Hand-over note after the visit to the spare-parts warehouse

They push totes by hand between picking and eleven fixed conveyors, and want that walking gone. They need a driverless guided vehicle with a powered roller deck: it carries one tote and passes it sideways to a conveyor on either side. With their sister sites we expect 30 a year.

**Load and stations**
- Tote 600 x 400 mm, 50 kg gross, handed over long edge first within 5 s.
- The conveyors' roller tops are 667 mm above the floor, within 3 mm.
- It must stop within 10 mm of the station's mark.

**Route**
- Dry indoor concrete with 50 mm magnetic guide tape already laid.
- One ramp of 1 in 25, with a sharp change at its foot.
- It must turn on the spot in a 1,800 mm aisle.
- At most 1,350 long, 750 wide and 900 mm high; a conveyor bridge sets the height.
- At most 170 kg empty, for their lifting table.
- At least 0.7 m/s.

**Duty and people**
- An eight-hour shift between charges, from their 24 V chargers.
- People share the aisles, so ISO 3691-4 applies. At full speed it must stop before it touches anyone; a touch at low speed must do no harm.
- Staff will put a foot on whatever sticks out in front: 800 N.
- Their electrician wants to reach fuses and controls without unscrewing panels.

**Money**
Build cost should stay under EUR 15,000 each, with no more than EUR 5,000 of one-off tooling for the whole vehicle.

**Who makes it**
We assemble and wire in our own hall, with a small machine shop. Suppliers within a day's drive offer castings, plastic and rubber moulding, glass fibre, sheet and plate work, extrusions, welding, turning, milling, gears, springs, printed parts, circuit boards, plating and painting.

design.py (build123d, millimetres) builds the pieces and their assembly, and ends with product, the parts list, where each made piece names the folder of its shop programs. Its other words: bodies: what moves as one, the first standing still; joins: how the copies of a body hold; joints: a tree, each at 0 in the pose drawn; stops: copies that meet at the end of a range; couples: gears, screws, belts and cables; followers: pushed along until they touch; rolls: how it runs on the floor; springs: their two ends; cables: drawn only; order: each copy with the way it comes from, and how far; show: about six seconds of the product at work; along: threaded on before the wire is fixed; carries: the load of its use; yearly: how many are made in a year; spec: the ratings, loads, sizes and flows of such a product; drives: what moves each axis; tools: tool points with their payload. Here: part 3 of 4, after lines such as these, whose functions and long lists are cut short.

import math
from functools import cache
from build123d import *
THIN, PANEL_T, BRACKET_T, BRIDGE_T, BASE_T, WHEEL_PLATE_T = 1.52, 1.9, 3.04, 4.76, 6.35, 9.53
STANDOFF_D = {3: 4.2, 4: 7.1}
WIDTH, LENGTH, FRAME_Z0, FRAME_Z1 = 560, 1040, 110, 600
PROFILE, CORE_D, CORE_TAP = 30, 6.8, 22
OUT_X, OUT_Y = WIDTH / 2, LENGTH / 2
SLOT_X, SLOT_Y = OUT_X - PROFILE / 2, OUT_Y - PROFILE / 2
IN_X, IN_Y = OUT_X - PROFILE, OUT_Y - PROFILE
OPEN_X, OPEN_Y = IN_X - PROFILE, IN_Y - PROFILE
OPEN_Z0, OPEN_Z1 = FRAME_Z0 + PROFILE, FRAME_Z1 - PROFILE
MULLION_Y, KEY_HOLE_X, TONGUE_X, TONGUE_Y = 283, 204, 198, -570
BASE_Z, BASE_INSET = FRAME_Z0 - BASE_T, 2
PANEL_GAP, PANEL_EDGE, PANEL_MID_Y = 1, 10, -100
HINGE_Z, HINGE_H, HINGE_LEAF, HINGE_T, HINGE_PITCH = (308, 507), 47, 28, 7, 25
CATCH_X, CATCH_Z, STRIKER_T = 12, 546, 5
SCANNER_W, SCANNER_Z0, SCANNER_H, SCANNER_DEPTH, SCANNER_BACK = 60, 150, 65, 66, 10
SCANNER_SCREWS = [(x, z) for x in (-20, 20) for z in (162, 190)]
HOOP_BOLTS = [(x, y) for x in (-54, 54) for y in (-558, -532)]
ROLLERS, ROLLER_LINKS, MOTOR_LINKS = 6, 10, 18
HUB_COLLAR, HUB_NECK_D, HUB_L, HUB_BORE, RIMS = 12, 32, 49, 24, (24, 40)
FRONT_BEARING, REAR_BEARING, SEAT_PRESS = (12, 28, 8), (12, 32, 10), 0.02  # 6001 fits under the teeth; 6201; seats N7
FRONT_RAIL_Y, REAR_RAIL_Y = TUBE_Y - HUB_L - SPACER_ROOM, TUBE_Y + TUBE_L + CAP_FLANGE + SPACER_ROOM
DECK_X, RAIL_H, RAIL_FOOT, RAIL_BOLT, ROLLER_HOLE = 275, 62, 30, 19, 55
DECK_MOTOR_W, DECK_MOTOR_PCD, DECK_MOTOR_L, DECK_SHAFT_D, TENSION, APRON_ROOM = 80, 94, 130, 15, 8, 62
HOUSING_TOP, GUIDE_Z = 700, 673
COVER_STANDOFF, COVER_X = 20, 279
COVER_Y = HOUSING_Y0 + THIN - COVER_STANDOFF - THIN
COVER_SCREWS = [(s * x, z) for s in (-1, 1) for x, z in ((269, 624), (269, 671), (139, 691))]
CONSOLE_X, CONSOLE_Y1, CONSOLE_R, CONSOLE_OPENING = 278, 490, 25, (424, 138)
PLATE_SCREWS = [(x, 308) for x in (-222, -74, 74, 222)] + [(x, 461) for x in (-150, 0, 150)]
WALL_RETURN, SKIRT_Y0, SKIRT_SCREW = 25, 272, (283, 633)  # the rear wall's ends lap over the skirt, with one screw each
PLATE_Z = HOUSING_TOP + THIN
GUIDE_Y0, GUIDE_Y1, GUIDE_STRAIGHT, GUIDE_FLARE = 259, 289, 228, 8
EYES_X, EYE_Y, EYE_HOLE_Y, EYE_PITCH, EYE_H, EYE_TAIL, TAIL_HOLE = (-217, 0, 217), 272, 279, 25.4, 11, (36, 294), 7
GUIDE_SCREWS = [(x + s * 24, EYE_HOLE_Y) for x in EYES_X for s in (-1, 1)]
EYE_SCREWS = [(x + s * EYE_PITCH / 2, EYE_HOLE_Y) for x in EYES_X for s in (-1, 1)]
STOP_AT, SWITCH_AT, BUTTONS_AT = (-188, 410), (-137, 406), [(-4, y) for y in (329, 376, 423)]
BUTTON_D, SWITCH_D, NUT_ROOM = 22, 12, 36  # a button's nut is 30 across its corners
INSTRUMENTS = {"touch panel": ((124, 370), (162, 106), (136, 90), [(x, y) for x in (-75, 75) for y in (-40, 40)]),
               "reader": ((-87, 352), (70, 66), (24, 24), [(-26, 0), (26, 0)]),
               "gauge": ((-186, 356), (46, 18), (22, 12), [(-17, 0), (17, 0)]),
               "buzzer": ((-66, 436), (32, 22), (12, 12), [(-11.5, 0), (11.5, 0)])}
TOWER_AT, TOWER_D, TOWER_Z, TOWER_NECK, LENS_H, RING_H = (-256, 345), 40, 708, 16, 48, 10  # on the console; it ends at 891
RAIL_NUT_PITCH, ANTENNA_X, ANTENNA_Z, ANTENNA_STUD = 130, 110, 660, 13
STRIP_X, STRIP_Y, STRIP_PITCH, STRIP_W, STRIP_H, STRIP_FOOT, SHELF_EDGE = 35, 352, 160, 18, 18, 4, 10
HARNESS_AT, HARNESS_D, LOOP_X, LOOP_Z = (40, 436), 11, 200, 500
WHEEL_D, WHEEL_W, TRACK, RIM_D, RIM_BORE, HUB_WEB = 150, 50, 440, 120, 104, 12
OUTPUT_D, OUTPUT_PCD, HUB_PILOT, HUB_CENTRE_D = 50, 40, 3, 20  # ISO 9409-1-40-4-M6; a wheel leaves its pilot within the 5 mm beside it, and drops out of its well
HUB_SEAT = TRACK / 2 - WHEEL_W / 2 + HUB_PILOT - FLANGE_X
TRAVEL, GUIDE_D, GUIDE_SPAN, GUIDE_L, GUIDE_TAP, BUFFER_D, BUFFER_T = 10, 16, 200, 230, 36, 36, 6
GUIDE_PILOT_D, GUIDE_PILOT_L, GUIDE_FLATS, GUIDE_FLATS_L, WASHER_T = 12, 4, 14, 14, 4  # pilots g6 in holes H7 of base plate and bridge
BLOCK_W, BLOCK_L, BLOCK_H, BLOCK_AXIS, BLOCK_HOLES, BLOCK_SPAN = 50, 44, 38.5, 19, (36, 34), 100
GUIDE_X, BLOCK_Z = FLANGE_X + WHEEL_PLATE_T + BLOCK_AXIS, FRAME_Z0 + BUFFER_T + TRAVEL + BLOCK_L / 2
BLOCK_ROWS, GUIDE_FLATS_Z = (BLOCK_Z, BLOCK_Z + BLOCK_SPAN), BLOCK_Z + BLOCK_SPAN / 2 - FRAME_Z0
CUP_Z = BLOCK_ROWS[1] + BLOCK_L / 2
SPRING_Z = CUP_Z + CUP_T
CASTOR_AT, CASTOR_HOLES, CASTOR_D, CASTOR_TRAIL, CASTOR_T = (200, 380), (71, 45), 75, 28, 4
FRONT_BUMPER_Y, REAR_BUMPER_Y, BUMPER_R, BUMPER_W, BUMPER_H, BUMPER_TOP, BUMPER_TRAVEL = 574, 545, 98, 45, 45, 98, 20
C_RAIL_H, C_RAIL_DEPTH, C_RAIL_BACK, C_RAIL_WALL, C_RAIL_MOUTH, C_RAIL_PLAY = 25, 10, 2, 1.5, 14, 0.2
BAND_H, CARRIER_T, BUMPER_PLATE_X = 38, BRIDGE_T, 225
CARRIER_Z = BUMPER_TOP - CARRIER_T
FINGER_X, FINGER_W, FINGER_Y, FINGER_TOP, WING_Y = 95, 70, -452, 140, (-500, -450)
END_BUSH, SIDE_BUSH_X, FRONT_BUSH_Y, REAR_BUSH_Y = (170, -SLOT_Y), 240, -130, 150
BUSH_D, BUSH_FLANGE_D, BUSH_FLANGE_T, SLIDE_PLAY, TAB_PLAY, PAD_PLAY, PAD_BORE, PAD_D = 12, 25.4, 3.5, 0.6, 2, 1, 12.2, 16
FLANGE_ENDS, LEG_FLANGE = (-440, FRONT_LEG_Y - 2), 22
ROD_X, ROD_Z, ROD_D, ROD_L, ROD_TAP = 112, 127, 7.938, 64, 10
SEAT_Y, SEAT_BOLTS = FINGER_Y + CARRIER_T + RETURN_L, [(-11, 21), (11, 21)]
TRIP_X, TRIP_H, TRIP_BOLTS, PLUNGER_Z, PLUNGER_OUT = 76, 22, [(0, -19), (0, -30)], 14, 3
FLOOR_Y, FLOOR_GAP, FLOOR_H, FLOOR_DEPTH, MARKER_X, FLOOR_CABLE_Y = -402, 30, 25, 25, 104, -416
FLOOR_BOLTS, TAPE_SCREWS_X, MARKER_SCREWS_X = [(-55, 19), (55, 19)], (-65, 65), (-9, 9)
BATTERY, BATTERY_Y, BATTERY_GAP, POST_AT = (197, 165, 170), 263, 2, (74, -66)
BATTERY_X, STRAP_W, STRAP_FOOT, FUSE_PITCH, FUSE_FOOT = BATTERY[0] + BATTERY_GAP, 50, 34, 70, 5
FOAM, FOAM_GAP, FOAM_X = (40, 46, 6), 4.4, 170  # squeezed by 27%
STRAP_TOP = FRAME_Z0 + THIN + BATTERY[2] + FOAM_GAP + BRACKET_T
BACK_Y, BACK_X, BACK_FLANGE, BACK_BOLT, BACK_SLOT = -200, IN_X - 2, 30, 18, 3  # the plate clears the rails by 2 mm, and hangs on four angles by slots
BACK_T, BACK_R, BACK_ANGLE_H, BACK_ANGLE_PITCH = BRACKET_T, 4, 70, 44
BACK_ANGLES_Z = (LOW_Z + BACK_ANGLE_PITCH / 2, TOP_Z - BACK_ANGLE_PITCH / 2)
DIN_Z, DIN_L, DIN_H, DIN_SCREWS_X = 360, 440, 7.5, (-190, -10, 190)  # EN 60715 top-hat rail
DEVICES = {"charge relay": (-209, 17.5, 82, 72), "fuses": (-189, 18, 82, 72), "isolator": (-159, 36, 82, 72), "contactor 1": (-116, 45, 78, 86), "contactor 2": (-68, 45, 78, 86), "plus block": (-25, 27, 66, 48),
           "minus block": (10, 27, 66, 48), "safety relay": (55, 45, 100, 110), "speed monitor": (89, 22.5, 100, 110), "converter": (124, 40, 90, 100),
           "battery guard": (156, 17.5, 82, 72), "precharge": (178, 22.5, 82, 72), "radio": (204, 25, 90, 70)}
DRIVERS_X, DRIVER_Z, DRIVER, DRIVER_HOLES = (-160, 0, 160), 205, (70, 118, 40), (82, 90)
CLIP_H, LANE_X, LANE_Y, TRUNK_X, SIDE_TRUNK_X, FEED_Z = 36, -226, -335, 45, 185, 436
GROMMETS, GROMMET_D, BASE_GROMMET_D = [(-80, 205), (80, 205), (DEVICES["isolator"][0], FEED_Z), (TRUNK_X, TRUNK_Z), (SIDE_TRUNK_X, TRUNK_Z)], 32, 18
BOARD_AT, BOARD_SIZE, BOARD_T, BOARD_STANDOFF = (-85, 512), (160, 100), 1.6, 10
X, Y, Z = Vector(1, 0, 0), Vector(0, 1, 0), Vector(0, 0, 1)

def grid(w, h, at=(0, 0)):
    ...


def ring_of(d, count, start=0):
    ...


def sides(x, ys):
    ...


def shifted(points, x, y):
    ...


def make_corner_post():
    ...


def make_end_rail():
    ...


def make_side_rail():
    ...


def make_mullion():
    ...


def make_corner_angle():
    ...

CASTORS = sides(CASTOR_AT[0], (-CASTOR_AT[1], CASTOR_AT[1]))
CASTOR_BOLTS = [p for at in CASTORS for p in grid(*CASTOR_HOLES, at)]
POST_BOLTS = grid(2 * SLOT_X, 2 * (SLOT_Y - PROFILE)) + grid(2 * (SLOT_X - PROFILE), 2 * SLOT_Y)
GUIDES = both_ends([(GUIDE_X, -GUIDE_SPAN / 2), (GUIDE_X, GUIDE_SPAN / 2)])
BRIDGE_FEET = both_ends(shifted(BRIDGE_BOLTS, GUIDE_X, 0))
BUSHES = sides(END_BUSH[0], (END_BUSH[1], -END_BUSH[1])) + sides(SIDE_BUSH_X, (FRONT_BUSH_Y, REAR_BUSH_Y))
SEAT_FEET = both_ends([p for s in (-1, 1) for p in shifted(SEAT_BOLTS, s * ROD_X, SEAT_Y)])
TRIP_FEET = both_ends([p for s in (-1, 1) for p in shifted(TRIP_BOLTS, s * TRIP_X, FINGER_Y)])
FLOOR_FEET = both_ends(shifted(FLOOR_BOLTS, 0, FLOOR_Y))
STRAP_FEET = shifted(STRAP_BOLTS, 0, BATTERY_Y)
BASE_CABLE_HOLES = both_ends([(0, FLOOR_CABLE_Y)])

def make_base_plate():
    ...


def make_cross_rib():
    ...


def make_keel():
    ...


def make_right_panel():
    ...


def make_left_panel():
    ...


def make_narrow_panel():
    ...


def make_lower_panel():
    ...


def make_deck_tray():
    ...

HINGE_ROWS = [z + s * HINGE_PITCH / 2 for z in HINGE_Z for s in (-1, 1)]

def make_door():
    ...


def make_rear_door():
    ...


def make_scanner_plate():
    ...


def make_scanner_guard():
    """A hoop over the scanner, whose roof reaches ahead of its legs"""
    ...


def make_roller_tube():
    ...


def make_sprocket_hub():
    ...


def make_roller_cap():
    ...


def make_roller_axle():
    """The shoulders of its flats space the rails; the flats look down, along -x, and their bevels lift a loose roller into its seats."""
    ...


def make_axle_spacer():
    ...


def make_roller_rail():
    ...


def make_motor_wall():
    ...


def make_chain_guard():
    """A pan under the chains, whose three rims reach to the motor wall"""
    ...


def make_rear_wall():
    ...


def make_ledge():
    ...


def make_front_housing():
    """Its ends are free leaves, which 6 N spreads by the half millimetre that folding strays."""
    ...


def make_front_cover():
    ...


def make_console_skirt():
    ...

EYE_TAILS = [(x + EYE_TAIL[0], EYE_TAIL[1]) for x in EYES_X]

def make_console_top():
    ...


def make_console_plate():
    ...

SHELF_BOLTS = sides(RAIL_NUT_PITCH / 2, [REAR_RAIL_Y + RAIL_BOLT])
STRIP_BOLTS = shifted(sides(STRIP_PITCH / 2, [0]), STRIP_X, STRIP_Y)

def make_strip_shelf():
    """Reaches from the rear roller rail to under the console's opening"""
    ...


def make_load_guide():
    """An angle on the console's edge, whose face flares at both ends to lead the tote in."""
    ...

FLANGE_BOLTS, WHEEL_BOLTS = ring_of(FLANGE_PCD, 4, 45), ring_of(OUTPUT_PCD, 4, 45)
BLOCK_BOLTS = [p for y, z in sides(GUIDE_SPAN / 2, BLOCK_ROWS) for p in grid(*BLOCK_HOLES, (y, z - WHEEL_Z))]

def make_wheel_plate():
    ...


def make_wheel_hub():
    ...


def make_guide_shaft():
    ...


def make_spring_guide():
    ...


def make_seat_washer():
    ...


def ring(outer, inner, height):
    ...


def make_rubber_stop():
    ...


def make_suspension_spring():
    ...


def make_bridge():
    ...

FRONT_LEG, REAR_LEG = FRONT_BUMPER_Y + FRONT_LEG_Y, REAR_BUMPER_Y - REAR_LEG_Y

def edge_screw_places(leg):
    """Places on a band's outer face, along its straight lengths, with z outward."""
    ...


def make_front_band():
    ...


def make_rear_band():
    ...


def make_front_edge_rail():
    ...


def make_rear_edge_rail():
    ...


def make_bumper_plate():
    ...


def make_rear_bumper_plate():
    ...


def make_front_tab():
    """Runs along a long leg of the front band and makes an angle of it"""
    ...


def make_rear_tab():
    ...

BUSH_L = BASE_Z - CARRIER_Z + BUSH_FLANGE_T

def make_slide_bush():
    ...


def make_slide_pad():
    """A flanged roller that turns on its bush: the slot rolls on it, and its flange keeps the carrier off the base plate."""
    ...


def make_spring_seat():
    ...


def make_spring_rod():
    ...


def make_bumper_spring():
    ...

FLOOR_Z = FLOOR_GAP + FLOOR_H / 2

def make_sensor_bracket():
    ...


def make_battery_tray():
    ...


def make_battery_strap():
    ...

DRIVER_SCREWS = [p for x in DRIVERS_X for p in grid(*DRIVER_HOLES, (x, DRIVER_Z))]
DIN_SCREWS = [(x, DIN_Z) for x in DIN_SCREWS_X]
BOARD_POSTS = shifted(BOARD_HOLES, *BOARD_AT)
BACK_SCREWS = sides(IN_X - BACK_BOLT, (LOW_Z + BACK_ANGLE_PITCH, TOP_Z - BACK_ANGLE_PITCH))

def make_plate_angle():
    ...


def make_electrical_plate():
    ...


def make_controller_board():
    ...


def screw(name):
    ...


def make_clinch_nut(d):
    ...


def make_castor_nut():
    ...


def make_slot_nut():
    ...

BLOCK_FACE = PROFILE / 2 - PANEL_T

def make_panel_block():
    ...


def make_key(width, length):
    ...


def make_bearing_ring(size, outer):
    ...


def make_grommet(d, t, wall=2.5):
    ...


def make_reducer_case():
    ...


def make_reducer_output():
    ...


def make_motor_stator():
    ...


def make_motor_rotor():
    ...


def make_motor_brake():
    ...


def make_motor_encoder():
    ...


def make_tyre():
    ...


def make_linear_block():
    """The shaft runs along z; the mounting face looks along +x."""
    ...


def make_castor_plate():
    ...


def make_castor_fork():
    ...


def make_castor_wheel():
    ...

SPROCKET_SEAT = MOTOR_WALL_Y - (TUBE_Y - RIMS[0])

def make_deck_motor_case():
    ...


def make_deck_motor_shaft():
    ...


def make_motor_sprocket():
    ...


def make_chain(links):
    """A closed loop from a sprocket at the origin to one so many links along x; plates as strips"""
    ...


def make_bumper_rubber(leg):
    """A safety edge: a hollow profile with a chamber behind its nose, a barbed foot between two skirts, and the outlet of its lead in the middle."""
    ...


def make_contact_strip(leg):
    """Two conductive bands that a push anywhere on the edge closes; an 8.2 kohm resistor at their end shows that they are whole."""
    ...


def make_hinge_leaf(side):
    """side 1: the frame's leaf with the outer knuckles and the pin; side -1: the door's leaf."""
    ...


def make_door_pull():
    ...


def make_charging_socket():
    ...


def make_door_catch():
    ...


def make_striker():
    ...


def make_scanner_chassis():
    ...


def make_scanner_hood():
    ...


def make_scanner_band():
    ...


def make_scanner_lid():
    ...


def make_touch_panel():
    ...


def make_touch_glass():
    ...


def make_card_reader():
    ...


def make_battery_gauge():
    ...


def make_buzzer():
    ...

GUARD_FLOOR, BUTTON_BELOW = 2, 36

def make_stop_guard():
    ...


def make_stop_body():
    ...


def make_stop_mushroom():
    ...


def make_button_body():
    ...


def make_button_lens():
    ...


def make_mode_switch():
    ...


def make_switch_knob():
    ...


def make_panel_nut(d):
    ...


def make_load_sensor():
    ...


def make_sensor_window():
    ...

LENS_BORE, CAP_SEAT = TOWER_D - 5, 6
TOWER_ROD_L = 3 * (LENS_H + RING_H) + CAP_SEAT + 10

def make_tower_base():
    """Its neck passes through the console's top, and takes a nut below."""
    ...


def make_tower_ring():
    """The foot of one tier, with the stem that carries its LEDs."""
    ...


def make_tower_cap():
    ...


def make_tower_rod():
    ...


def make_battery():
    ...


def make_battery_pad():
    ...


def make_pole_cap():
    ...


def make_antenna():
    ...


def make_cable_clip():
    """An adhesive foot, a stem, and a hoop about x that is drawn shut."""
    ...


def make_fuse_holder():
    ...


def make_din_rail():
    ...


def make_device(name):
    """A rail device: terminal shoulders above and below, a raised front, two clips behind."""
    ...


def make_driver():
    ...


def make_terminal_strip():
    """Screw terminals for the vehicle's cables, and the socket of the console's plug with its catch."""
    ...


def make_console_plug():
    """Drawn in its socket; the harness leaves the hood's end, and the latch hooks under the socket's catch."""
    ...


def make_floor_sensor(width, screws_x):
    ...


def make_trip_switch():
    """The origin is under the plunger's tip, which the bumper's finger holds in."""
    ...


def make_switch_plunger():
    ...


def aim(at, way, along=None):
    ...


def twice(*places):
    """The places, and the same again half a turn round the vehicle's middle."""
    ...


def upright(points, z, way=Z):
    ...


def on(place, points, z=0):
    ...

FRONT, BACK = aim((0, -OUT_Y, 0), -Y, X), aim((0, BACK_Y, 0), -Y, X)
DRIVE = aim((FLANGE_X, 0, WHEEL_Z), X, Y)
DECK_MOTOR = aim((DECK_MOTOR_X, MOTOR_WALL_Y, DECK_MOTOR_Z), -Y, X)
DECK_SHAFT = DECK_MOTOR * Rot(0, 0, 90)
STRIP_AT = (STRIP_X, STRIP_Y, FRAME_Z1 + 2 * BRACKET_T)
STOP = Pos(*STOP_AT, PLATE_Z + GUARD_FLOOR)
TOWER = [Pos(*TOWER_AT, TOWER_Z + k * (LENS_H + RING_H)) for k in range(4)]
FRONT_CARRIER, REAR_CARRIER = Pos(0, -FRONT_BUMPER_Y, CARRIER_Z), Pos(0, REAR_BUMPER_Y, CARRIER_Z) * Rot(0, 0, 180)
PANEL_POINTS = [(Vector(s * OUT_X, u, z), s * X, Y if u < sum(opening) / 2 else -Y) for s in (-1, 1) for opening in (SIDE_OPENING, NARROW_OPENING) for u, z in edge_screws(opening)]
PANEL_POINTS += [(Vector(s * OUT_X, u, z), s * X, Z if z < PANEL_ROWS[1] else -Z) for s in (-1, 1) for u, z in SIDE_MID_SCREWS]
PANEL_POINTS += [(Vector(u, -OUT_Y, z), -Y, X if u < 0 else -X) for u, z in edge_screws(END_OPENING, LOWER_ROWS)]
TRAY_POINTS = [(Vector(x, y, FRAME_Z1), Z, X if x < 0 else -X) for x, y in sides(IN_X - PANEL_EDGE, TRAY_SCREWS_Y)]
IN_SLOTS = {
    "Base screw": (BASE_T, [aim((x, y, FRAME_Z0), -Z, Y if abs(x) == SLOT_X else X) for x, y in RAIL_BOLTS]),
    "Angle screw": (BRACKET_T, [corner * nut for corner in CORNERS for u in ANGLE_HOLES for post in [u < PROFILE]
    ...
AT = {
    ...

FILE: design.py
    "Console skirt": [Pos(0, CONSOLE_Y1, FRAME_Z1)], "Console top": [Pos(0, 0, HOUSING_TOP)], "Console plate": [Pos(0, 0, HOUSING_TOP)], "Load guide": [Pos(0, GUIDE_Y0, HOUSING_TOP)],
    "Console nut": upright(PLATE_SCREWS, HOUSING_TOP - THIN, -Z), "Wall nut": upright(GUIDE_SCREWS, HOUSING_TOP - 2 * THIN, -Z),

    **{piece: upright([INSTRUMENTS[name][0]], PLATE_Z) for piece, name in (("Touch panel", "touch panel"), ("Touch glass", "touch panel"), ("Card reader", "reader"), ("Battery gauge", "gauge"), ("Buzzer", "buzzer"))},
    "Stop guard": upright([STOP_AT], PLATE_Z), "Stop button": [STOP], "Stop mushroom": [STOP],
    "Push button": upright(BUTTONS_AT, PLATE_Z), "White lens": upright(BUTTONS_AT[2:], PLATE_Z), "Green lens": upright(BUTTONS_AT[:2], PLATE_Z),
    "Mode switch": upright([SWITCH_AT], PLATE_Z), "Switch knob": upright([SWITCH_AT], PLATE_Z),
    "Button nut": upright([STOP_AT, *BUTTONS_AT], HOUSING_TOP, -Z), "Switch nut": upright([SWITCH_AT], HOUSING_TOP, -Z),
    "Load sensor": upright([(x, EYE_Y) for x in EYES_X], PLATE_Z), "Sensor window": upright([(x, EYE_Y) for x in EYES_X], PLATE_Z),
    "Tower base": [Pos(*TOWER_AT, HOUSING_TOP)], "Tower nut": upright([TOWER_AT], HOUSING_TOP - THIN, -Z), "Tower ring": TOWER[:3], "Tower cap": TOWER[3:], "Tower rod": [TOWER[3] * Pos(0, 0, CAP_SEAT)],
    **{f"{colour} tier": [at * Pos(0, 0, RING_H)] for colour, at in zip(("Green", "Amber", "Red"), TOWER)},
    "Skirt nut": [aim((s * (CONSOLE_X - THIN), *SKIRT_SCREW), -s * X) for s in (-1, 1)],
    "Strip shelf": [Pos(0, 0, FRAME_Z1 + BRACKET_T)], "Terminal strip": [Pos(*STRIP_AT)], "Console plug": [Pos(*STRIP_AT)], "Sensor nut": upright(EYE_SCREWS, HOUSING_TOP - 2 * THIN, -Z),
    "Rail nut": upright(sides(RAIL_NUT_PITCH / 2, [FRONT_RAIL_Y - RAIL_BOLT]), FRAME_Z1 + BRACKET_T) + upright(SHELF_BOLTS, FRAME_Z1, -Z),
    **{piece: twice(DRIVE) for piece in ("Reducer case", "Reducer output", "Motor stator", "Motor rotor", "Motor brake", "Motor encoder")},
    "Wheel plate": twice(DRIVE * Pos(0, 0, WHEEL_PLATE_T) * Rot(0, 180, 0)),
    "Wheel hub": twice(DRIVE * Pos(0, 0, HUB_SEAT)), "Tyre": twice(DRIVE * Pos(0, 0, HUB_SEAT - HUB_PILOT)),
    "Shaft washer": upright(GUIDES, BASE_Z, -Z) + upright(GUIDES, FRAME_Z0 + GUIDE_L + BRIDGE_T),
    "Linear block": twice(*[aim((*at, z), Z, -X) for z in BLOCK_ROWS for at in GUIDES[:2]]), "Guide shaft": upright(GUIDES, FRAME_Z0), "Rubber stop": upright(GUIDES, FRAME_Z0),
    "Seat washer": upright(GUIDES, CUP_Z), "Suspension spring": upright(GUIDES, SPRING_Z), "Spring guide": upright(GUIDES, FRAME_Z0 + GUIDE_L, -Z), "Bridge": twice(Pos(GUIDE_X, 0, FRAME_Z0)),
    "Castor nut": upright(CASTOR_BOLTS, FRAME_Z0), "Castor plate": upright(CASTORS, BASE_Z), "Castor fork": upright(CASTORS, BASE_Z), "Castor wheel": [aim((x, y + CASTOR_TRAIL, CASTOR_D / 2), X) for x, y in CASTORS],
    "Front band": [FRONT_CARRIER], "Rear band": [REAR_CARRIER], "Bumper plate": [FRONT_CARRIER], "Rear bumper plate": [REAR_CARRIER],
    **{f"{end} {piece}": [carrier * Pos(0, 0, CARRIER_T)] for end, carrier in (("Front", FRONT_CARRIER), ("Rear", REAR_CARRIER)) for piece in ("edge rail", "rubber", "strip")},
    "Front tab": [aim((s * OUT_X, sum(FLANGE_ENDS) / 2, z), s * Z, Y) for s, z in ((-1, BUMPER_TOP), (1, CARRIER_Z))],
    "Rear tab": [aim((s * SIDE_BUSH_X, REAR_BUSH_Y + BUMPER_TRAVEL / 2, CARRIER_Z), Z, s * X) for s in (-1, 1)],
    "Slide bush": upright(BUSHES, BASE_Z - BUSH_L), "Slide pad": upright(BUSHES, BASE_Z - PAD_PLAY / 2, -Z),  # each pad floats on its bush, and stands here in the middle of its play
    "Spring seat": twice(*upright(sides(ROD_X, [SEAT_Y]), FRAME_Z0)),
    **{piece: twice(*[aim((x, SEAT_Y, ROD_Z), -Y) for x in (-ROD_X, ROD_X)]) for piece in ("Spring rod", "Bumper spring")},
    "Bumper switch": twice(*upright(sides(TRIP_X, [FINGER_Y]), FRAME_Z0)), "Switch plunger": twice(*[aim((x, FINGER_Y, FRAME_Z0 + PLUNGER_Z), -Y) for x in (-TRIP_X, TRIP_X)]),
    "Sensor bracket": twice(Pos(0, FLOOR_Y, BASE_Z)), "Tape sensor": twice(Pos(0, FLOOR_Y, FLOOR_Z)), "Marker sensor": [Pos(MARKER_X, FLOOR_Y, FLOOR_Z)],
    "Base grommet": upright(BASE_CABLE_HOLES, FRAME_Z0), "Console grommet": upright(EYE_TAILS, HOUSING_TOP),
    "Battery tray": [Pos(0, BATTERY_Y, FRAME_Z0)], "Battery": upright(sides((BATTERY[0] + BATTERY_GAP) / 2, [BATTERY_Y]), FRAME_Z0 + THIN),
    "Battery strap": [Pos(0, BATTERY_Y, FRAME_Z0 + THIN)], "Main fuse": [Pos(0, BATTERY_Y, STRAP_TOP)],
    "Pole cap": upright([(x + s * POST_AT[0], y + POST_AT[1]) for x, y in sides((BATTERY[0] + BATTERY_GAP) / 2, [BATTERY_Y]) for s in (-1, 1)], FRAME_Z0 + THIN + BATTERY[2]),
    "Battery pad": upright(sides(FOAM_X, [BATTERY_Y]), FRAME_Z0 + THIN + BATTERY[2]), "Strap nut": upright(sides(FUSE_PITCH / 2, [BATTERY_Y]), STRAP_TOP - BRACKET_T, -Z),
    "Antenna": [aim((ANTENNA_X, CONSOLE_Y1, ANTENNA_Z), Y)], "Antenna nut": [aim((ANTENNA_X, CONSOLE_Y1 - THIN, ANTENNA_Z), -Y)],
    "Cable clip": [aim((x, y, FRAME_Z0), Z, along) for x, y, along in ((LANE_X, -290, Y), (-70, LANE_Y, X), (0, -455, Y))]
    + [aim((LANE_X, BACK_Y, z), -Y, Z) for z in (440, 270, 200)] + [aim((x, y, FRAME_Z1 - PANEL_T), -Z, Y) for x in (TRUNK_X, SIDE_TRUNK_X) for y in (-80, 80, 230)]
    + upright([HARNESS_AT], HOUSING_TOP, -Z),
    "Plate nut": [aim((x, BACK_Y + BACK_T, z), Y) for x, z in DRIVER_SCREWS + DIN_SCREWS],
    "Plate angle": [aim((s * IN_X, BACK_Y + BACK_T, z), s * Z, s * X) for s in (-1, 1) for z in BACK_ANGLES_Z],
    "Electrical plate": [Pos(0, BACK_Y, 0)], "Plate grommet": on(BACK, GROMMETS), "DIN rail": on(BACK, [(0, DIN_Z)]),
    **{piece: on(BACK, [(DEVICES[name][0], DIN_Z) for name in names]) for piece, names in (
        ("Isolator", ["isolator"]), ("Contactor", ["contactor 1", "contactor 2"]), ("Fuse terminal", ["fuses"]), ("Plus block", ["plus block"]), ("Minus block", ["minus block"]),
        ("Safety relay", ["safety relay"]), ("Charge relay", ["charge relay"]), ("Converter", ["converter"]), ("Radio", ["radio"]),
        ("Speed monitor", ["speed monitor"]), ("Battery guard", ["battery guard"]), ("Precharge relay", ["precharge"]))},
    "Traction driver": on(BACK, [(x, DRIVER_Z) for x in DRIVERS_X[::2]]), "Deck driver": on(BACK, [(DRIVERS_X[1], DRIVER_Z)]),
    "Board standoff": on(BACK, BOARD_POSTS, -BACK_T), "Controller board": on(BACK, [BOARD_AT], BOARD_STANDOFF - BACK_T),
}
AT.update({name: [nut * Pos(0, 0, grip) for nut in nuts] for name, (grip, nuts) in IN_SLOTS.items()})
AT.update({
    "Post screw": upright(POST_BOLTS, BASE_Z, -Z), "Post top screw": upright(grid(2 * SLOT_X, 2 * (SLOT_Y - PROFILE)), FRAME_Z1 + THIN),
    "Mullion screw": upright(sides(SLOT_X, [MULLION_Y]), BASE_Z, -Z) + upright(sides(SLOT_X, [MULLION_Y]), FRAME_Z1 + THIN),
    "Panel screw": [aim(p, n) for p, n, _ in PANEL_POINTS], "Tray screw": [aim(p, n) for p, n, _ in TRAY_POINTS],
    "Door hinge screw": twice(*on(FRONT, [(OPEN_X - PROFILE / 2, z) for z in HINGE_ROWS], HINGE_T)), "Striker screw": twice(*on(FRONT, [(CATCH_X, CATCH_Z)])),
    "Scanner guard screw": upright(HOOP_BOLTS, FRAME_Z0 + BASE_T),
    "Scanner screw": [aim((x, -OUT_Y, z), Y) for x, z in SCANNER_SCREWS],
    "Deck motor screw": on(DECK_MOTOR, ring_of(DECK_MOTOR_PCD, 4, 45), BRACKET_T), "Sprocket screw": [DECK_SHAFT * aim((DECK_SHAFT_D / 2 + 8, 0, SPROCKET_SEAT + 10), X)],
    "Cover screw": [aim((x, COVER_Y, z), -Y) for x, z in COVER_SCREWS],
    "Console plate screw": upright(PLATE_SCREWS, PLATE_Z), "Guide screw": upright(GUIDE_SCREWS, PLATE_Z), "Load sensor screw": upright(EYE_SCREWS, PLATE_Z + EYE_H),
    "Instrument screw": upright([p for at, _, _, screws in INSTRUMENTS.values() for p in shifted(screws, *at)], HOUSING_TOP, -Z),
    "Guard screw": upright(sides(RAIL_NUT_PITCH / 2, [FRONT_RAIL_Y - RAIL_BOLT]), FRAME_Z1 - THIN, -Z), "Strip screw": upright(STRIP_BOLTS, STRIP_AT[2] + STRIP_FOOT),
    "Shelf screw": upright(SHELF_BOLTS, STRIP_AT[2]), "Skirt screw": [aim((s * (CONSOLE_X + THIN), *SKIRT_SCREW), s * X) for s in (-1, 1)],
    **{f"{end} edge screw": [carrier * place * Pos(0, 0, C_RAIL_BACK) for place in edge_screw_places(leg)] for end, carrier, leg in (("Front", FRONT_CARRIER, FRONT_LEG), ("Rear", REAR_CARRIER, REAR_LEG))},
    "Reducer screw": twice(*on(DRIVE, FLANGE_BOLTS, WHEEL_PLATE_T)), "Block screw": twice(*[DRIVE * aim((*at, 0), -Z) for at in BLOCK_BOLTS]),
    "Wheel screw": twice(*on(DRIVE, WHEEL_BOLTS, HUB_SEAT + HUB_WEB)), "Plate screw": on(BACK, BACK_SCREWS),
    "Shaft foot screw": upright(GUIDES, BASE_Z - WASHER_T, -Z), "Shaft top screw": upright(GUIDES, FRAME_Z0 + GUIDE_L + BRIDGE_T + WASHER_T), "Bridge screw": upright(BRIDGE_FEET, FRAME_Z0 + BRIDGE_T),
    "Castor screw": upright(CASTOR_BOLTS, BASE_Z - CASTOR_T, -Z), "Bush screw": upright(BUSHES, BASE_Z - BUSH_L, -Z),
    "Seat screw": upright(SEAT_FEET, FRAME_Z0 + BRACKET_T), "Rod screw": twice(*[aim((x, SEAT_Y + BRACKET_T, ROD_Z), Y) for x in (-ROD_X, ROD_X)]),
    "Switch screw": upright(TRIP_FEET, FRAME_Z0 + TRIP_H), "Sensor bracket screw": upright(FLOOR_FEET, BASE_Z - PANEL_T, -Z),
    "Tape sensor screw": twice(*[aim((x, FLOOR_Y + PANEL_T, FLOOR_Z), Y) for x in TAPE_SCREWS_X]),
    "Marker screw": [aim((MARKER_X + x, FLOOR_Y + PANEL_T, FLOOR_Z), Y) for x in MARKER_SCREWS_X],
    "Strap screw": upright(STRAP_FEET, FRAME_Z0 + THIN + BRACKET_T), "Fuse screw": upright(sides(FUSE_PITCH / 2, [BATTERY_Y]), STRAP_TOP + FUSE_FOOT),
    "DIN rail screw": on(BACK, DIN_SCREWS, 1), "Driver screw": on(BACK, DRIVER_SCREWS, 3), "Board screw": on(BACK, BOARD_POSTS, BOARD_STANDOFF - BACK_T + BOARD_T),
})
# Screws without a lock nut go in with medium thread locker, except those in plastics and those of covers.
SCREWS = {name: size for size, names in {
    "ISO7380 M3x5": ["Instrument screw"], "ISO7380 M3x6": ["Striker screw", "Board screw"], "ISO7380 M3x18": ["Load sensor screw"],
    "ISO7380 M4x6": ["Console plate screw", "Skirt screw", "Front edge screw", "Rear edge screw"],
    "ISO7380 M4x8": ["Scanner screw", "Cover screw", "Guide screw", "Guard screw", "Tape sensor screw", "Marker screw", "Shelf screw", "DIN rail screw"],
    "ISO7380 M4x10": ["Rod screw", "Strip screw", "Fuse screw", "Driver screw"], "ISO4762 M4x30": ["Switch screw"],
    "ISO7380 M5x8": ["Seat screw", "Sensor bracket screw", "Plate screw"], "ISO7380 M5x12": ["Panel screw", "Tray screw"],
    "ISO4762 M5x20": ["Reducer screw", "Block screw"], "ISO4026 M5x6": ["Sprocket screw"],
    "ISO7380 M6x8": ["Ledge screw", "Housing screw"],
    "ISO7380 M6x10": ["Angle screw", "Electrical plate screw", "Roller rail screw", "Motor wall screw", "Console screw", "Scanner plate screw"],
    "ISO7380 M6x12": ["Deck motor screw", "Bridge screw", "Catch screw", "Strap screw", "Scanner guard screw"], "ISO7380 M6x14": ["Base screw"], "ISO7380 M6x20": ["Bush screw"],
    "ISO10642 M6x14": ["Post hinge screw", "Door hinge screw"],
    "ISO4762 M6x20": ["Wheel screw"],
    "ISO4762 M8x35": ["Shaft top screw"],  # they bite while the springs are still slack, and draw the bridge down
    "ISO7380 M8x20": ["Post screw", "Post top screw", "Shaft foot screw"], "ISO7380 M8x25": ["Castor screw"], "ISO7380 M8x50": ["Mullion screw"]}.items() for name in names}


def placed(name, piece=None):
    """All copies of a piece; a screw is drawn from its standard size."""
    piece = piece or screw(SCREWS[name])
    return [place * piece for place in AT[name]]


if __name__ == "__main__":
    assembly = Compound(children=[
        *placed("Base plate", make_base_plate()),  # Base plate
        *placed("Cross rib", make_cross_rib()),  # Cross rib
        *placed("Keel", make_keel()),  # Keel
        *placed("Corner post", make_corner_post()),  # Corner post
        *placed("End rail", make_end_rail()),  # End rail
        *placed("Side rail", make_side_rail()),  # Side rail
        *placed("Mullion", make_mullion()),  # Mullion
        *placed("Corner angle", make_corner_angle()),  # Corner angle
        *placed("Slot nut", make_slot_nut()),  # Slot nut
        *placed("Panel block", make_panel_block()),  # Panel block
        *placed("Left panel", make_left_panel()),  # Left panel
        *placed("Right panel", make_right_panel()),  # Right panel
        *placed("Narrow panel", make_narrow_panel()),  # Narrow panel
        *placed("Lower panel", make_lower_panel()),  # Lower panel
        *placed("Deck tray", make_deck_tray()),  # Deck tray
        *placed("Charging socket", make_charging_socket()),  # Charging socket
        *placed("Rear door", make_rear_door()),  # Rear door
        *placed("Door", make_door()),  # Door
        *placed("Door pull", make_door_pull()),  # Door pull
        *placed("Post leaf", make_hinge_leaf(1)),  # Post leaf
        *placed("Door leaf", make_hinge_leaf(-1)),  # Door leaf
        *placed("Door nut", make_clinch_nut(6)),  # Door nut
        *placed("Door catch", make_door_catch()),  # Door catch
        *placed("Striker", make_striker()),  # Striker
        *placed("Scanner guard", make_scanner_guard()),  # Scanner guard
        *placed("Scanner plate", make_scanner_plate()),  # Scanner plate
        *placed("Scanner chassis", make_scanner_chassis()),  # Scanner chassis
        *placed("Scanner hood", make_scanner_hood()),  # Scanner hood
        *placed("Scanner band", make_scanner_band()),  # Scanner band
        *placed("Scanner lid", make_scanner_lid()),  # Scanner lid
        *placed("Roller tube", make_roller_tube()),  # Roller tube
        *placed("Sprocket hub", make_sprocket_hub()),  # Sprocket hub
        *placed("Roller cap", make_roller_cap()),  # Roller cap
        *placed("Roller axle", make_roller_axle()),  # Roller axle
        *placed("Axle spacer", make_axle_spacer()),  # Axle spacer
        *placed("Front bearing inner ring", make_bearing_ring(FRONT_BEARING, False)),  # Front bearing inner ring
        *placed("Front bearing outer ring", make_bearing_ring(FRONT_BEARING, True)),  # Front bearing outer ring
        *placed("Rear bearing inner ring", make_bearing_ring(REAR_BEARING, False)),  # Rear bearing inner ring
        *placed("Rear bearing outer ring", make_bearing_ring(REAR_BEARING, True)),  # Rear bearing outer ring
        *placed("Roller rail", make_roller_rail()),  # Roller rail
        *placed("Motor wall", make_motor_wall()),  # Motor wall
        *placed("Rear wall", make_rear_wall()),  # Rear wall
        *placed("Chain guard", make_chain_guard()),  # Chain guard
        *placed("Roller chain", make_chain(ROLLER_LINKS)),  # Roller chain
        *placed("Motor chain", make_chain(MOTOR_LINKS)),  # Motor chain
        *placed("Deck motor", make_deck_motor_case()),  # Deck motor
        *placed("Deck motor shaft", make_deck_motor_shaft()),  # Deck motor shaft
        *placed("Sprocket key", make_key(5, 16)),  # Sprocket key
        *placed("Motor sprocket", make_motor_sprocket()),  # Motor sprocket
        *placed("Ledge", make_ledge()),  # Ledge
        *placed("Front housing", make_front_housing()),  # Front housing
        *placed("Front cover", make_front_cover()),  # Front cover
        *placed("Cover standoff", ring(STANDOFF_D[4], 4, COVER_STANDOFF)),  # Cover standoff
        *placed("Console skirt", make_console_skirt()),  # Console skirt
        *placed("Console top", make_console_top()),  # Console top
        *placed("Console plate", make_console_plate()),  # Console plate
        *placed("Load guide", make_load_guide()),  # Load guide
        *placed("Console nut", make_clinch_nut(4)),  # Console nut
        *placed("Wall nut", make_clinch_nut(4)),  # Wall nut
        *placed("Skirt nut", make_clinch_nut(4)),  # Skirt nut
        *placed("Touch panel", make_touch_panel()),  # Touch panel
        *placed("Touch glass", make_touch_glass()),  # Touch glass
        *placed("Card reader", make_card_reader()),  # Card reader
        *placed("Battery gauge", make_battery_gauge()),  # Battery gauge
        *placed("Buzzer", make_buzzer()),  # Buzzer
        *placed("Stop guard", make_stop_guard()),  # Stop guard
        *placed("Stop button", make_stop_body()),  # Stop button
        *placed("Stop mushroom", make_stop_mushroom()),  # Stop mushroom
        *placed("Push button", make_button_body()),  # Push button
        *placed("White lens", make_button_lens()),  # White lens
        *placed("Green lens", make_button_lens()),  # Green lens
        *placed("Mode switch", make_mode_switch()),  # Mode switch
        *placed("Switch knob", make_switch_knob()),  # Switch knob
        *placed("Button nut", make_panel_nut(BUTTON_D)),  # Button nut
        *placed("Switch nut", make_panel_nut(SWITCH_D)),  # Switch nut
        *placed("Load sensor", make_load_sensor()),  # Load sensor
        *placed("Sensor window", make_sensor_window()),  # Sensor window
        *placed("Tower base", make_tower_base()),  # Tower base
        *placed("Tower nut", make_panel_nut(BUTTON_D)),  # Tower nut
        *placed("Tower ring", make_tower_ring()),  # Tower ring
        *placed("Tower cap", make_tower_cap()),  # Tower cap
        *placed("Tower rod", make_tower_rod()),  # Tower rod
        *placed("Green tier", ring(TOWER_D, LENS_BORE, LENS_H)),  # Green tier
        *placed("Amber tier", ring(TOWER_D, LENS_BORE, LENS_H)),  # Amber tier
        *placed("Red tier", ring(TOWER_D, LENS_BORE, LENS_H)),  # Red tier
        *placed("Strip shelf", make_strip_shelf()),  # Strip shelf
        *placed("Terminal strip", make_terminal_strip()),  # Terminal strip
        *placed("Console plug", make_console_plug()),  # Console plug
        *placed("Sensor nut", make_clinch_nut(3)),  # Sensor nut
        *placed("Rail nut", make_clinch_nut(4)),  # Rail nut
        *placed("Reducer case", make_reducer_case()),  # Reducer case
        *placed("Reducer output", make_reducer_output()),  # Reducer output
        *placed("Motor stator", make_motor_stator()),  # Motor stator
        *placed("Motor rotor", make_motor_rotor()),  # Motor rotor
        *placed("Motor brake", make_motor_brake()),  # Motor brake
        *placed("Motor encoder", make_motor_encoder()),  # Motor encoder
        *placed("Wheel plate", make_wheel_plate()),  # Wheel plate
        *placed("Wheel hub", make_wheel_hub()),  # Wheel hub
        *placed("Tyre", make_tyre()),  # Tyre
        *placed("Shaft washer", ring(21, 8.4, WASHER_T)),  # Shaft washer
        *placed("Linear block", make_linear_block()),  # Linear block
        *placed("Guide shaft", make_guide_shaft()),  # Guide shaft
        *placed("Rubber stop", make_rubber_stop()),  # Rubber stop
        *placed("Seat washer", make_seat_washer()),  # Seat washer
        *placed("Suspension spring", make_suspension_spring()),  # Suspension spring
        *placed("Spring guide", make_spring_guide()),  # Spring guide
        *placed("Bridge", make_bridge()),  # Bridge
        *placed("Castor nut", make_castor_nut()),  # Castor nut
        *placed("Castor plate", make_castor_plate()),  # Castor plate
        *placed("Castor fork", make_castor_fork()),  # Castor fork
        *placed("Castor wheel", make_castor_wheel()),  # Castor wheel
        *placed("Front band", make_front_band()),  # Front band
        *placed("Rear band", make_rear_band()),  # Rear band
        *placed("Bumper plate", make_bumper_plate()),  # Bumper plate
        *placed("Rear bumper plate", make_rear_bumper_plate()),  # Rear bumper plate
        *placed("Front edge rail", make_front_edge_rail()),  # Front edge rail
        *placed("Rear edge rail", make_rear_edge_rail()),  # Rear edge rail
        *placed("Front strip", make_contact_strip(FRONT_LEG)),  # Front strip
        *placed("Rear strip", make_contact_strip(REAR_LEG)),  # Rear strip
        *placed("Front rubber", make_bumper_rubber(FRONT_LEG)),  # Front rubber
        *placed("Rear rubber", make_bumper_rubber(REAR_LEG)),  # Rear rubber
        *placed("Front tab", make_front_tab()),  # Front tab
        *placed("Rear tab", make_rear_tab()),  # Rear tab
        *placed("Slide bush", make_slide_bush()),  # Slide bush
        *placed("Slide pad", make_slide_pad()),  # Slide pad
        *placed("Spring seat", make_spring_seat()),  # Spring seat
        *placed("Spring rod", make_spring_rod()),  # Spring rod
        *placed("Bumper spring", make_bumper_spring()),  # Bumper spring
        *placed("Bumper switch", make_trip_switch()),  # Bumper switch
        *placed("Switch plunger", make_switch_plunger()),  # Switch plunger
        *placed("Sensor bracket", make_sensor_bracket()),  # Sensor bracket
        *placed("Tape sensor", make_floor_sensor(165, TAPE_SCREWS_X)),  # Tape sensor
        *placed("Marker sensor", make_floor_sensor(32, MARKER_SCREWS_X)),  # Marker sensor
        *placed("Base grommet", make_grommet(BASE_GROMMET_D, BASE_T)),  # Base grommet
        *placed("Console grommet", make_grommet(TAIL_HOLE, THIN, 1.2)),  # Console grommet
        *placed("Battery tray", make_battery_tray()),  # Battery tray
        *placed("Battery", make_battery()),  # Battery
        *placed("Battery strap", make_battery_strap()),  # Battery strap
        *placed("Main fuse", make_fuse_holder()),  # Main fuse
        *placed("Battery pad", make_battery_pad()),  # Battery pad
        *placed("Pole cap", make_pole_cap()),  # Pole cap
        *placed("Strap nut", make_clinch_nut(4)),  # Strap nut
        *placed("Antenna", make_antenna()),  # Antenna
        *placed("Antenna nut", make_panel_nut(SWITCH_D)),  # Antenna nut
        *placed("Cable clip", make_cable_clip()),  # Cable clip
        *placed("Plate nut", make_clinch_nut(4)),  # Plate nut
        *placed("Electrical plate", make_electrical_plate()),  # Electrical plate
        *placed("Plate angle", make_plate_angle()),  # Plate angle

        *placed("Plate grommet", make_grommet(GROMMET_D, BACK_T)),  # Plate grommet
        *placed("DIN rail", make_din_rail()),  # DIN rail
        *placed("Isolator", make_device("isolator")),  # Isolator
        *placed("Contactor", make_device("contactor 1")),  # Contactor
        *placed("Fuse terminal", make_device("fuses")),  # Fuse terminal
        *placed("Plus block", make_device("plus block")),  # Plus block
        *placed("Minus block", make_device("minus block")),  # Minus block
        *placed("Safety relay", make_device("safety relay")),  # Safety relay
        *placed("Charge relay", make_device("charge relay")),  # Charge relay
        *placed("Speed monitor", make_device("speed monitor")),  # Speed monitor
        *placed("Battery guard", make_device("battery guard")),  # Battery guard
        *placed("Precharge relay", make_device("precharge")),  # Precharge relay
        *placed("Converter", make_device("converter")),  # Converter
        *placed("Radio", make_device("radio")),  # Radio
        *placed("Traction driver", make_driver()),  # Traction driver
        *placed("Deck driver", make_driver()),  # Deck driver
        *placed("Board standoff", ring(STANDOFF_D[3], 3, BOARD_STANDOFF)),  # Board standoff
        *placed("Controller board", make_controller_board()),  # Controller board
        *placed("Base screw"),  # Base screw
        *placed("Angle screw"),  # Angle screw
        *placed("Electrical plate screw"),  # Electrical plate screw
        *placed("Roller rail screw"),  # Roller rail screw
        *placed("Motor wall screw"),  # Motor wall screw
        *placed("Ledge screw"),  # Ledge screw
        *placed("Console screw"),  # Console screw
        *placed("Housing screw"),  # Housing screw
        *placed("Scanner plate screw"),  # Scanner plate screw
        *placed("Scanner guard screw"),  # Scanner guard screw
        *placed("Post hinge screw"),  # Post hinge screw
        *placed("Catch screw"),  # Catch screw
        *placed("Post screw"),  # Post screw
        *placed("Post top screw"),  # Post top screw
        *placed("Mullion screw"),  # Mullion screw
        *placed("Panel screw"),  # Panel screw
        *placed("Tray screw"),  # Tray screw
        *placed("Door hinge screw"),  # Door hinge screw
        *placed("Striker screw"),  # Striker screw
        *placed("Scanner screw"),  # Scanner screw
        *placed("Deck motor screw"),  # Deck motor screw
        *placed("Sprocket screw"),  # Sprocket screw
        *placed("Cover screw"),  # Cover screw
        *placed("Console plate screw"),  # Console plate screw
        *placed("Guide screw"),  # Guide screw
        *placed("Load sensor screw"),  # Load sensor screw
        *placed("Instrument screw"),  # Instrument screw
        *placed("Guard screw"),  # Guard screw
        *placed("Strip screw"),  # Strip screw
        *placed("Shelf screw"),  # Shelf screw
        *placed("Skirt screw"),  # Skirt screw
        *placed("Front edge screw"),  # Front edge screw
        *placed("Rear edge screw"),  # Rear edge screw
        *placed("Reducer screw"),  # Reducer screw
        *placed("Block screw"),  # Block screw
        *placed("Wheel screw"),  # Wheel screw
        *placed("Shaft foot screw"),  # Shaft foot screw
        *placed("Shaft top screw"),  # Shaft top screw
        *placed("Bridge screw"),  # Bridge screw
        *placed("Castor screw"),  # Castor screw
        *placed("Bush screw"),  # Bush screw
        *placed("Seat screw"),  # Seat screw
        *placed("Rod screw"),  # Rod screw
        *placed("Switch screw"),  # Switch screw
        *placed("Sensor bracket screw"),  # Sensor bracket screw
        *placed("Tape sensor screw"),  # Tape sensor screw
        *placed("Marker screw"),  # Marker screw
        *placed("Strap screw"),  # Strap screw
        *placed("Fuse screw"),  # Fuse screw
        *placed("Plate screw"),  # Plate screw
        *placed("DIN rail screw"),  # DIN rail screw
        *placed("Driver screw"),  # Driver screw
        *placed("Board screw"),  # Board screw
    ])


# ---------------------------------------------------------------- pieces
SILVER, GREY, BLACK, ZINC, ANODISED = "#b4b6b2 paint", "#a9aaab paint", "#1c1c1c paint", "zinc steel", "aluminium"
DARK, WHITE, BEIGE = "#1b1b1d plastic", "#ecece6 plastic", "#d6d0bc plastic"
MADE = {
    ("aluminium 6063-T6", ANODISED): ["Corner post", "End rail", "Side rail", "Mullion", "Front edge rail", "Rear edge rail"],
    ("aluminium 5052-H32", SILVER): ["Left panel", "Right panel", "Narrow panel", "Lower panel", "Door", "Rear door"],
    ("aluminium 5052-H32", ANODISED): ["Deck tray", "Sensor bracket", "Electrical plate"],
    ("aluminium 6061-T6", ANODISED): ["Wheel plate", "Wheel hub", "Roller cap"],
    ("mild steel S235", BLACK): ["Base plate", "Cross rib", "Keel", "Front band", "Rear band", "Bumper plate", "Rear bumper plate", "Front tab", "Rear tab", "Scanner plate", "Scanner guard"],
    ("mild steel S235", ZINC): ["Bridge"],
    ("steel DC01", ZINC): ["Corner angle", "Plate angle", "Roller rail", "Motor wall", "Front housing", "Load guide", "Spring seat", "Battery strap", "Strip shelf"],
    ("steel DC01", GREY): ["Front cover", "Ledge", "Rear wall"],
    ("steel DC01", "#c9cacb paint"): ["Console skirt", "Console top"],
    ("steel DC01", "#a3a199 paint"): ["Console plate"],
    ("galvanised steel DX51D", ZINC): ["Battery tray", "Chain guard"],
    ("stainless steel 304", "polished stainless steel"): ["Roller tube"],
    ("steel C45", "blackened steel"): ["Sprocket hub", "Roller axle"],
    ("steel C45", "ground steel"): ["Guide shaft"],
    ("free-cutting steel 11SMnPb30", ZINC): ["Axle spacer", "Spring rod", "Seat washer"],
    ("acetal (POM)", "white plastic"): ["Spring guide", "Slide pad"],
    ("brass C360", "brass"): ["Slide bush"],
    ("rubber NR", "black rubber"): ["Rubber stop"],
    ("spring steel", "blackened steel"): ["Suspension spring", "Bumper spring"],
    ("FR4", "green plastic"): ["Controller board"],
}


def tapped(d, starts, way, depth):
    pitch = {3: 0.5, 4: 0.7, 5: 0.8, 6: 1, 8: 1.25, 12: 0.75, 22: 1.5}[d]
    return [{"male": False, "d": d, "pitch": pitch, "from": list(p), "to": list(Vector(*p) + way * depth)} for p in starts]


def collar(d, length):
    return [{**tapped(d, [(0, 0, 0)], -Z, length)[0], "male": True}]


def bought(name, finish, material, grams, threads=None):
    return {"bought": name, "finish": finish, "material": material, "grams": grams, **({"threads": threads} if threads else {})}


def instrument_threads(name):
    return tapped(3, [(*p, 0) for p in INSTRUMENTS[name][3]], Z, 4.2)


GEARMOTOR = "planetary wheel reducer 30:1, output flange on taper roller bearings for 2300 N and 110 N m of tilt, with brushless motor 24 V 200 W 3000 rpm, spring brake 0.8 N m and encoder 1000 lines"
DECK_GEARMOTOR = "brushless gear motor 24 V 60 W 40:1 with Hall sensors and holding brake"
CASTOR, HINGE, TRIP = "swivel castor 75 mm, polyurethane, 120 kg", "profile hinge 47 x 56 for slot 8", "plunger limit switch 24 V 3 A"
LIDAR, LIGHT, HMI = "obstacle scanner 24 V 6 W, 180 degrees, 3 m, 80 ms, field sets switched by two input pairs", "LED tower light 24 V 3 W, 40 mm, three tiers, 8 mm base for a 22 mm hole", "touch panel 5 inch 24 V 6 W, RS-485"
E_STOP, BUTTON = "emergency stop button 22 mm, 2 NC, 24 V 3 A", "push button 22 mm, 24 V 1 A"
SELECTOR = "selector switch 12 mm, two latching positions and a third with spring return, three poles, 24 V 1 A"
EYE = "time-of-flight photoelectric sensor 24 V 0.5 W with background suppression, set to 550 mm"  # 80 short of the front housing
FRONT_EDGE, REAR_EDGE = (f"safety edge 45 x 45 with clip foot for a 25 mm C-rail, 8.2 kohm contact strip and lead, trips at 40 N, {length} m" for length in (1.9, 1.4))
BOUGHT = {
    "Slot nut": bought("T-slot nut M6, slot 8", ZINC, "steel", 8, tapped(6, [(0, 0, -0.6)], -Z, 7.4)),
    "Panel block": bought("panel clip block M5, slot 8", "grey plastic", "PA6-GF30", 11, tapped(5, [(0, BLOCK_FACE, PANEL_EDGE)], -Y, 12)),
    "Door nut": {"bought": "CLINCH M6"}, "Sensor nut": {"bought": "CLINCH M3"}, "Castor nut": {"bought": "ISO7040 M8", "finish": ZINC},
    "Shaft washer": bought("heavy washer DIN 7349 8.4 x 21 x 4", ZINC, "steel", 9),
    **{f"{place} nut": {"bought": "CLINCH M4"} for place in ("Console", "Wall", "Skirt", "Rail", "Strap", "Plate")},
    "Cover standoff": {"bought": f"STANDOFF M4x{COVER_STANDOFF}"}, "Board standoff": {"bought": f"STANDOFF M3x{BOARD_STANDOFF}"},
    **{f"{end} bearing {side} ring": {"bought": f"BEARING {size}"} for end, size in (("Front", 6001), ("Rear", 6201)) for side in ("inner", "outer")},
    "Charging socket": bought("snap-in charging socket 24 V 15 A, touch-proof, with pilot contact", DARK, "PA6", 30),
    "Door pull": bought("snap-in recessed pull 43 x 96", DARK, "ABS", 22),
    "Post leaf": bought(HINGE, DARK, "PA6-GF30", 18), "Door leaf": bought(HINGE, DARK, "PA6-GF30", 12),
    "Door catch": bought("magnet catch 20 N for slot 8", DARK, "PA6", 40), "Striker": bought("steel striker 36 x 16 for a magnet catch", ZINC, "steel", 22, tapped(3, [(0, 0, 0)], Z, STRIKER_T)),
    "Scanner chassis": bought(LIDAR, "#2550c8 plastic", "ABS", 150, tapped(4, [(x, 0, z - SCANNER_Z0) for x, z in SCANNER_SCREWS], -Y, 8)),
    "Scanner hood": bought(LIDAR, "#141418 plastic", "PC", 240), "Scanner band": bought(LIDAR, "#f5a01e plastic", "PC", 4), "Scanner lid": bought(LIDAR, "#dcdfe2 plastic", "PC", 2),
    "Roller chain": bought("roller chain 06B-1, 34 links", "blackened steel", "steel", 135), "Motor chain": bought("roller chain 06B-1, 50 links", "blackened steel", "steel", 195),
    "Deck motor": bought(DECK_GEARMOTOR, "dark grey paint", "aluminium", 1900, tapped(6, [(*p, 0) for p in ring_of(DECK_MOTOR_PCD, 4, 45)], -Z, 12)),
    "Deck motor shaft": bought(DECK_GEARMOTOR, "steel", "steel", 180),
    "Motor sprocket": bought("sprocket 06B-1, 14 teeth, bore 15 with keyway", "blackened steel", "steel", 100, tapped(5, [(HUB_NECK_D / 2 - 0.5, 0, 10)], -X, 5.7)),
    "Sprocket key": bought("parallel key DIN 6885 A 5 x 5 x 16", "steel", "steel", 3),
    "Touch panel": bought(HMI, "#3a3a3c plastic", "PC-ABS", 380, instrument_threads("touch panel")), "Touch glass": bought(HMI, "#c4c8c6 plastic", "PC", 20),
    "Card reader": bought("RFID card reader 24 V 1 W", "#3a3c42 plastic", "ABS", 60, instrument_threads("reader")),
    "Battery gauge": bought("LED battery gauge 24 V 0.5 W", DARK, "ABS", 20, instrument_threads("gauge")),
    "Buzzer": bought("panel buzzer 24 V 0.5 W", "#8c8c88 plastic", "ABS", 10, instrument_threads("buzzer")),
    "Stop guard": bought("guard for a 22 mm stop button", "#f7d21e plastic", "PA6", 25),
    "Stop button": bought(E_STOP, "#2f7d4a plastic", "PA6", 40, collar(BUTTON_D, BUTTON_BELOW)), "Stop mushroom": bought(E_STOP, "#e8401e plastic", "PC", 10),
    "Push button": bought(BUTTON, "chrome", "zinc", 35, collar(BUTTON_D, BUTTON_BELOW)), "White lens": bought(BUTTON, WHITE, "PC", 1), "Green lens": bought(BUTTON, "#9fd0c0 plastic", "PC", 1),
    "Mode switch": bought(SELECTOR, "chrome", "brass", 15, collar(SWITCH_D, 24)), "Switch knob": bought(SELECTOR, DARK, "ABS", 1),
    "Button nut": bought("panel nut M22 x 1.5", "chrome", "brass", 6, tapped(BUTTON_D, [(0, 0, 0)], Z, 4)), "Switch nut": bought("panel nut M12 x 0.75", "chrome", "brass", 3, tapped(SWITCH_D, [(0, 0, 0)], Z, 4)),
    "Load sensor": bought(EYE, "#dfe2e4 plastic", "PBT-GF30", 14), "Sensor window": bought(EYE, "#101014 plastic", "acrylic", 1),
    "Tower base": bought(LIGHT, BEIGE, "ABS", 20, tapped(4, [(0, 0, TOWER_Z - HOUSING_TOP)], -Z, 14) + collar(BUTTON_D, TOWER_NECK)),
    "Tower nut": bought("panel nut M22 x 1.5", "chrome", "brass", 6, tapped(BUTTON_D, [(0, 0, 0)], Z, 4)), "Tower rod": bought(LIGHT, ZINC, "steel", 19, collar(4, TOWER_ROD_L)),
    "Tower ring": bought(LIGHT, "#c8c8c8 plastic", "ABS", 12), "Tower cap": bought(LIGHT, WHITE, "ABS", 10),
    "Green tier": bought(LIGHT, "#0a8050 plastic", "PC", 30), "Amber tier": bought(LIGHT, "#f58408 plastic", "PC", 30), "Red tier": bought(LIGHT, "#e42a1e plastic", "PC", 30),
    "Terminal strip": bought("two-tier terminal strip, 2 x 18 ways, with a keyed 24-way socket, 24 V 5 A", "grey plastic", "PA6", 90),
    "Console plug": bought("keyed 24-way crimp plug with latch and hood, 24 V 5 A", DARK, "PA6", 15),
    "Reducer case": bought(GEARMOTOR, "steel", "steel", 900, tapped(5, [(*p, 0) for p in FLANGE_BOLTS], -Z, 12)),
    "Reducer output": bought(GEARMOTOR, "steel", "steel", 600, tapped(6, [(*p, HUB_SEAT) for p in WHEEL_BOLTS], -Z, 11)),
    "Motor stator": bought(GEARMOTOR, BLACK, "steel", 750), "Motor rotor": bought(GEARMOTOR, "steel", "steel", 300),
    "Motor brake": bought(GEARMOTOR, "dark grey paint", "steel", 380), "Motor encoder": bought(GEARMOTOR, DARK, "PBT-GF30", 60),
    "Tyre": bought("polyurethane tread ring 150 x 50 x 120, 92 Shore A", "#b8402a rubber", "polyurethane", 390),
    "Linear block": bought("linear ball bearing block SC16UU", ANODISED, "aluminium", 200, tapped(5, [(BLOCK_AXIS, *p) for p in grid(*BLOCK_HOLES)], -X, 12)),
    "Castor plate": bought(CASTOR, ZINC, "steel", 230), "Castor fork": bought(CASTOR, ZINC, "steel", 300), "Castor wheel": bought(CASTOR, "#b8402a rubber", "polyurethane", 170),
    "Front rubber": bought(FRONT_EDGE, "#383636 rubber", "rubber EPDM", 1650), "Rear rubber": bought(REAR_EDGE, "#383636 rubber", "rubber EPDM", 1200),
    "Front strip": bought(FRONT_EDGE, "black rubber", "rubber EPDM", 130), "Rear strip": bought(REAR_EDGE, "black rubber", "rubber EPDM", 100),
    "Bumper switch": bought(TRIP, "#2a4f9a plastic", "PBT-GF30", 42), "Switch plunger": bought(TRIP, "steel", "steel", 3),
    "Tape sensor": bought("magnetic guide sensor 24 V 1.5 W", DARK, "aluminium", 220, tapped(4, [(x, 0, 0) for x in TAPE_SCREWS_X], -Y, 9)),
    "Marker sensor": bought("magnetic marker sensor 24 V 0.5 W", DARK, "PBT-GF30", 40, tapped(4, [(x, 0, 0) for x in MARKER_SCREWS_X], -Y, 9)),
    "Base grommet": bought("grommet for an 18 mm hole", "black rubber", "rubber EPDM", 3), "Plate grommet": bought("grommet for a 32 mm hole", "black rubber", "rubber EPDM", 4),
    "Console grommet": bought("grommet for a 7 mm hole", "black rubber", "rubber EPDM", 1),
    "Pole cap": bought("insulating cap for a battery pole, with cable outlet", "black rubber", "rubber EPDM", 4),
    "Battery": bought("sealed lead-acid battery 12 V 40 Ah", "#2c2e32 plastic", "ABS", 13000), "Main fuse": bought("fuse 32 V 40 A in a bolt-down holder", DARK, "PA6", 50),
    "DIN rail": bought("top-hat rail EN 60715 35 x 7.5, 440 long", ZINC, "steel", 160),
    "Isolator": bought("two-pole isolator switch 48 V 63 A, rail clip", WHITE, "PA6", 190), "Contactor": bought("DC contactor 24 V 40 A with mirror contact, coil 4 W, rail clip", "dark grey plastic", "PA6", 380),
    "Plus block": bought("distribution block 80 A with three fuses 32 V 20 A, rail clip", "grey plastic", "PA6", 90), "Fuse terminal": bought("two-way terminal with fuses 32 V 16 A and 7.5 A, rail clip", "grey plastic", "PA6", 50),
    "Antenna": bought("flat radio antenna with M12 stud", DARK, "ABS", 45, collar(SWITCH_D, ANTENNA_STUD)), "Antenna nut": bought("panel nut M12 x 0.75", "chrome", "brass", 3, tapped(SWITCH_D, [(0, 0, 0)], Z, 4)),
    "Cable clip": bought("self-adhesive standoff cable clip, 22 mm", WHITE, "PA6", 4), "Battery pad": bought("self-adhesive foam pad 40 x 46 x 6", "black rubber", "foam", 2),
    "Minus block": bought("distribution terminal block 80 A, rail clip", "grey plastic", "PA6", 70),
    "Safety relay": bought("configurable two-channel safety relay 24 V 4 W, 20 inputs, two 8.2 kohm edge inputs, four safe outputs 2 A each with its own delay, eight signal outputs, rail clip", "#f7d21e plastic", "PA6", 280),
    "Speed monitor": bought("safe speed monitor 24 V 3 W for two encoders, with loop-through: speed, direction, ramp and standstill, rail clip", "#f7d21e plastic", "PA6", 130),
    "Charge relay": bought("relay module 24 V DC 20 A, one make and one break contact, rail clip", "grey plastic", "PA6", 90),
    "Battery guard": bought("low-voltage disconnect 24 V 10 A, off at 22.8 V and on at 25.6 V, 1 mA when off, with override input, rail clip", "grey plastic", "PA6", 80),
    "Precharge relay": bought("precharge module 24 V: relay 6 A with a 10 ohm 25 W resistor and coil diode, rail clip", "grey plastic", "PA6", 100),
    "Converter": bought("DC converter 24 V to 24 V 100 W, rail clip", "grey plastic", "PC", 350), "Radio": bought("radio modem 24 V 2 W, RS-485, rail clip", "dark grey plastic", "PC", 130),
    "Traction driver": bought("brushless motor driver 24 V 12 A, 25 A peak, with separate logic supply, quick-stop input, safe torque off and brake signal", BLACK, "aluminium", 350),
    "Deck driver": bought("brushless motor driver 24 V 5 A, 10 A peak, with separate logic supply, quick-stop input, safe torque off and brake output", BLACK, "aluminium", 300),
}


def every(*pieces):
    return [f"{piece}-{k + 1}" for piece in pieces for k in range(len(AT[piece]))]


def nth(k, *pieces, of=2):
    """The k-th of so many equal shares of each piece's copies."""
    return [name for piece in pieces for share in [len(AT[piece]) // of] for name in every(piece)[k * share:(k + 1) * share]]


def place_of(name):
    piece, number = name.rsplit("-", 1)
    return AT[piece][int(number) - 1]


def seated_in(profile):
    """The slot nuts and panel blocks that one length of profile carries."""
    post = profile.startswith("Corner post")
    low, high = {"Corner post": (0, FRAME_Z1 - FRAME_Z0), "Mullion": (0, OPEN_Z1 - OPEN_Z0), "End rail": (-OPEN_X, OPEN_X), "Side rail": (-OPEN_Y, OPEN_Y)}[profile[:-2]]
    spots = {name: (place_of(profile).inverse() * place_of(name) * Pos(0, 0, -3)).position for name in every("Slot nut", "Panel block")}
    return [name for name, p in spots.items() if max(abs(p.X), abs(p.Y)) < (PROFILE if post else PROFILE / 2) and low < p.Z < high]


PROFILES = {name: seated_in(name) for name in every("Corner post", "End rail", "Side rail", "Mullion")}

# ---------------------------------------------------------------- motion
SIDES, ENDS, BUMPER_PLATES = ("right", "left"), ("front", "rear"), every("Bumper plate", "Rear bumper plate")
ON_DOOR = ("Door pull", "Door leaf", "Door nut", "Door hinge screw", "Striker", "Striker screw")
bodies = {"frame": [], "door": ["Door-1", *nth(0, *ON_DOOR)], "rear door": ["Rear door-1", *nth(1, *ON_DOOR)],
          "deck motor": every("Deck motor shaft", "Sprocket key", "Motor sprocket", "Sprocket screw")}
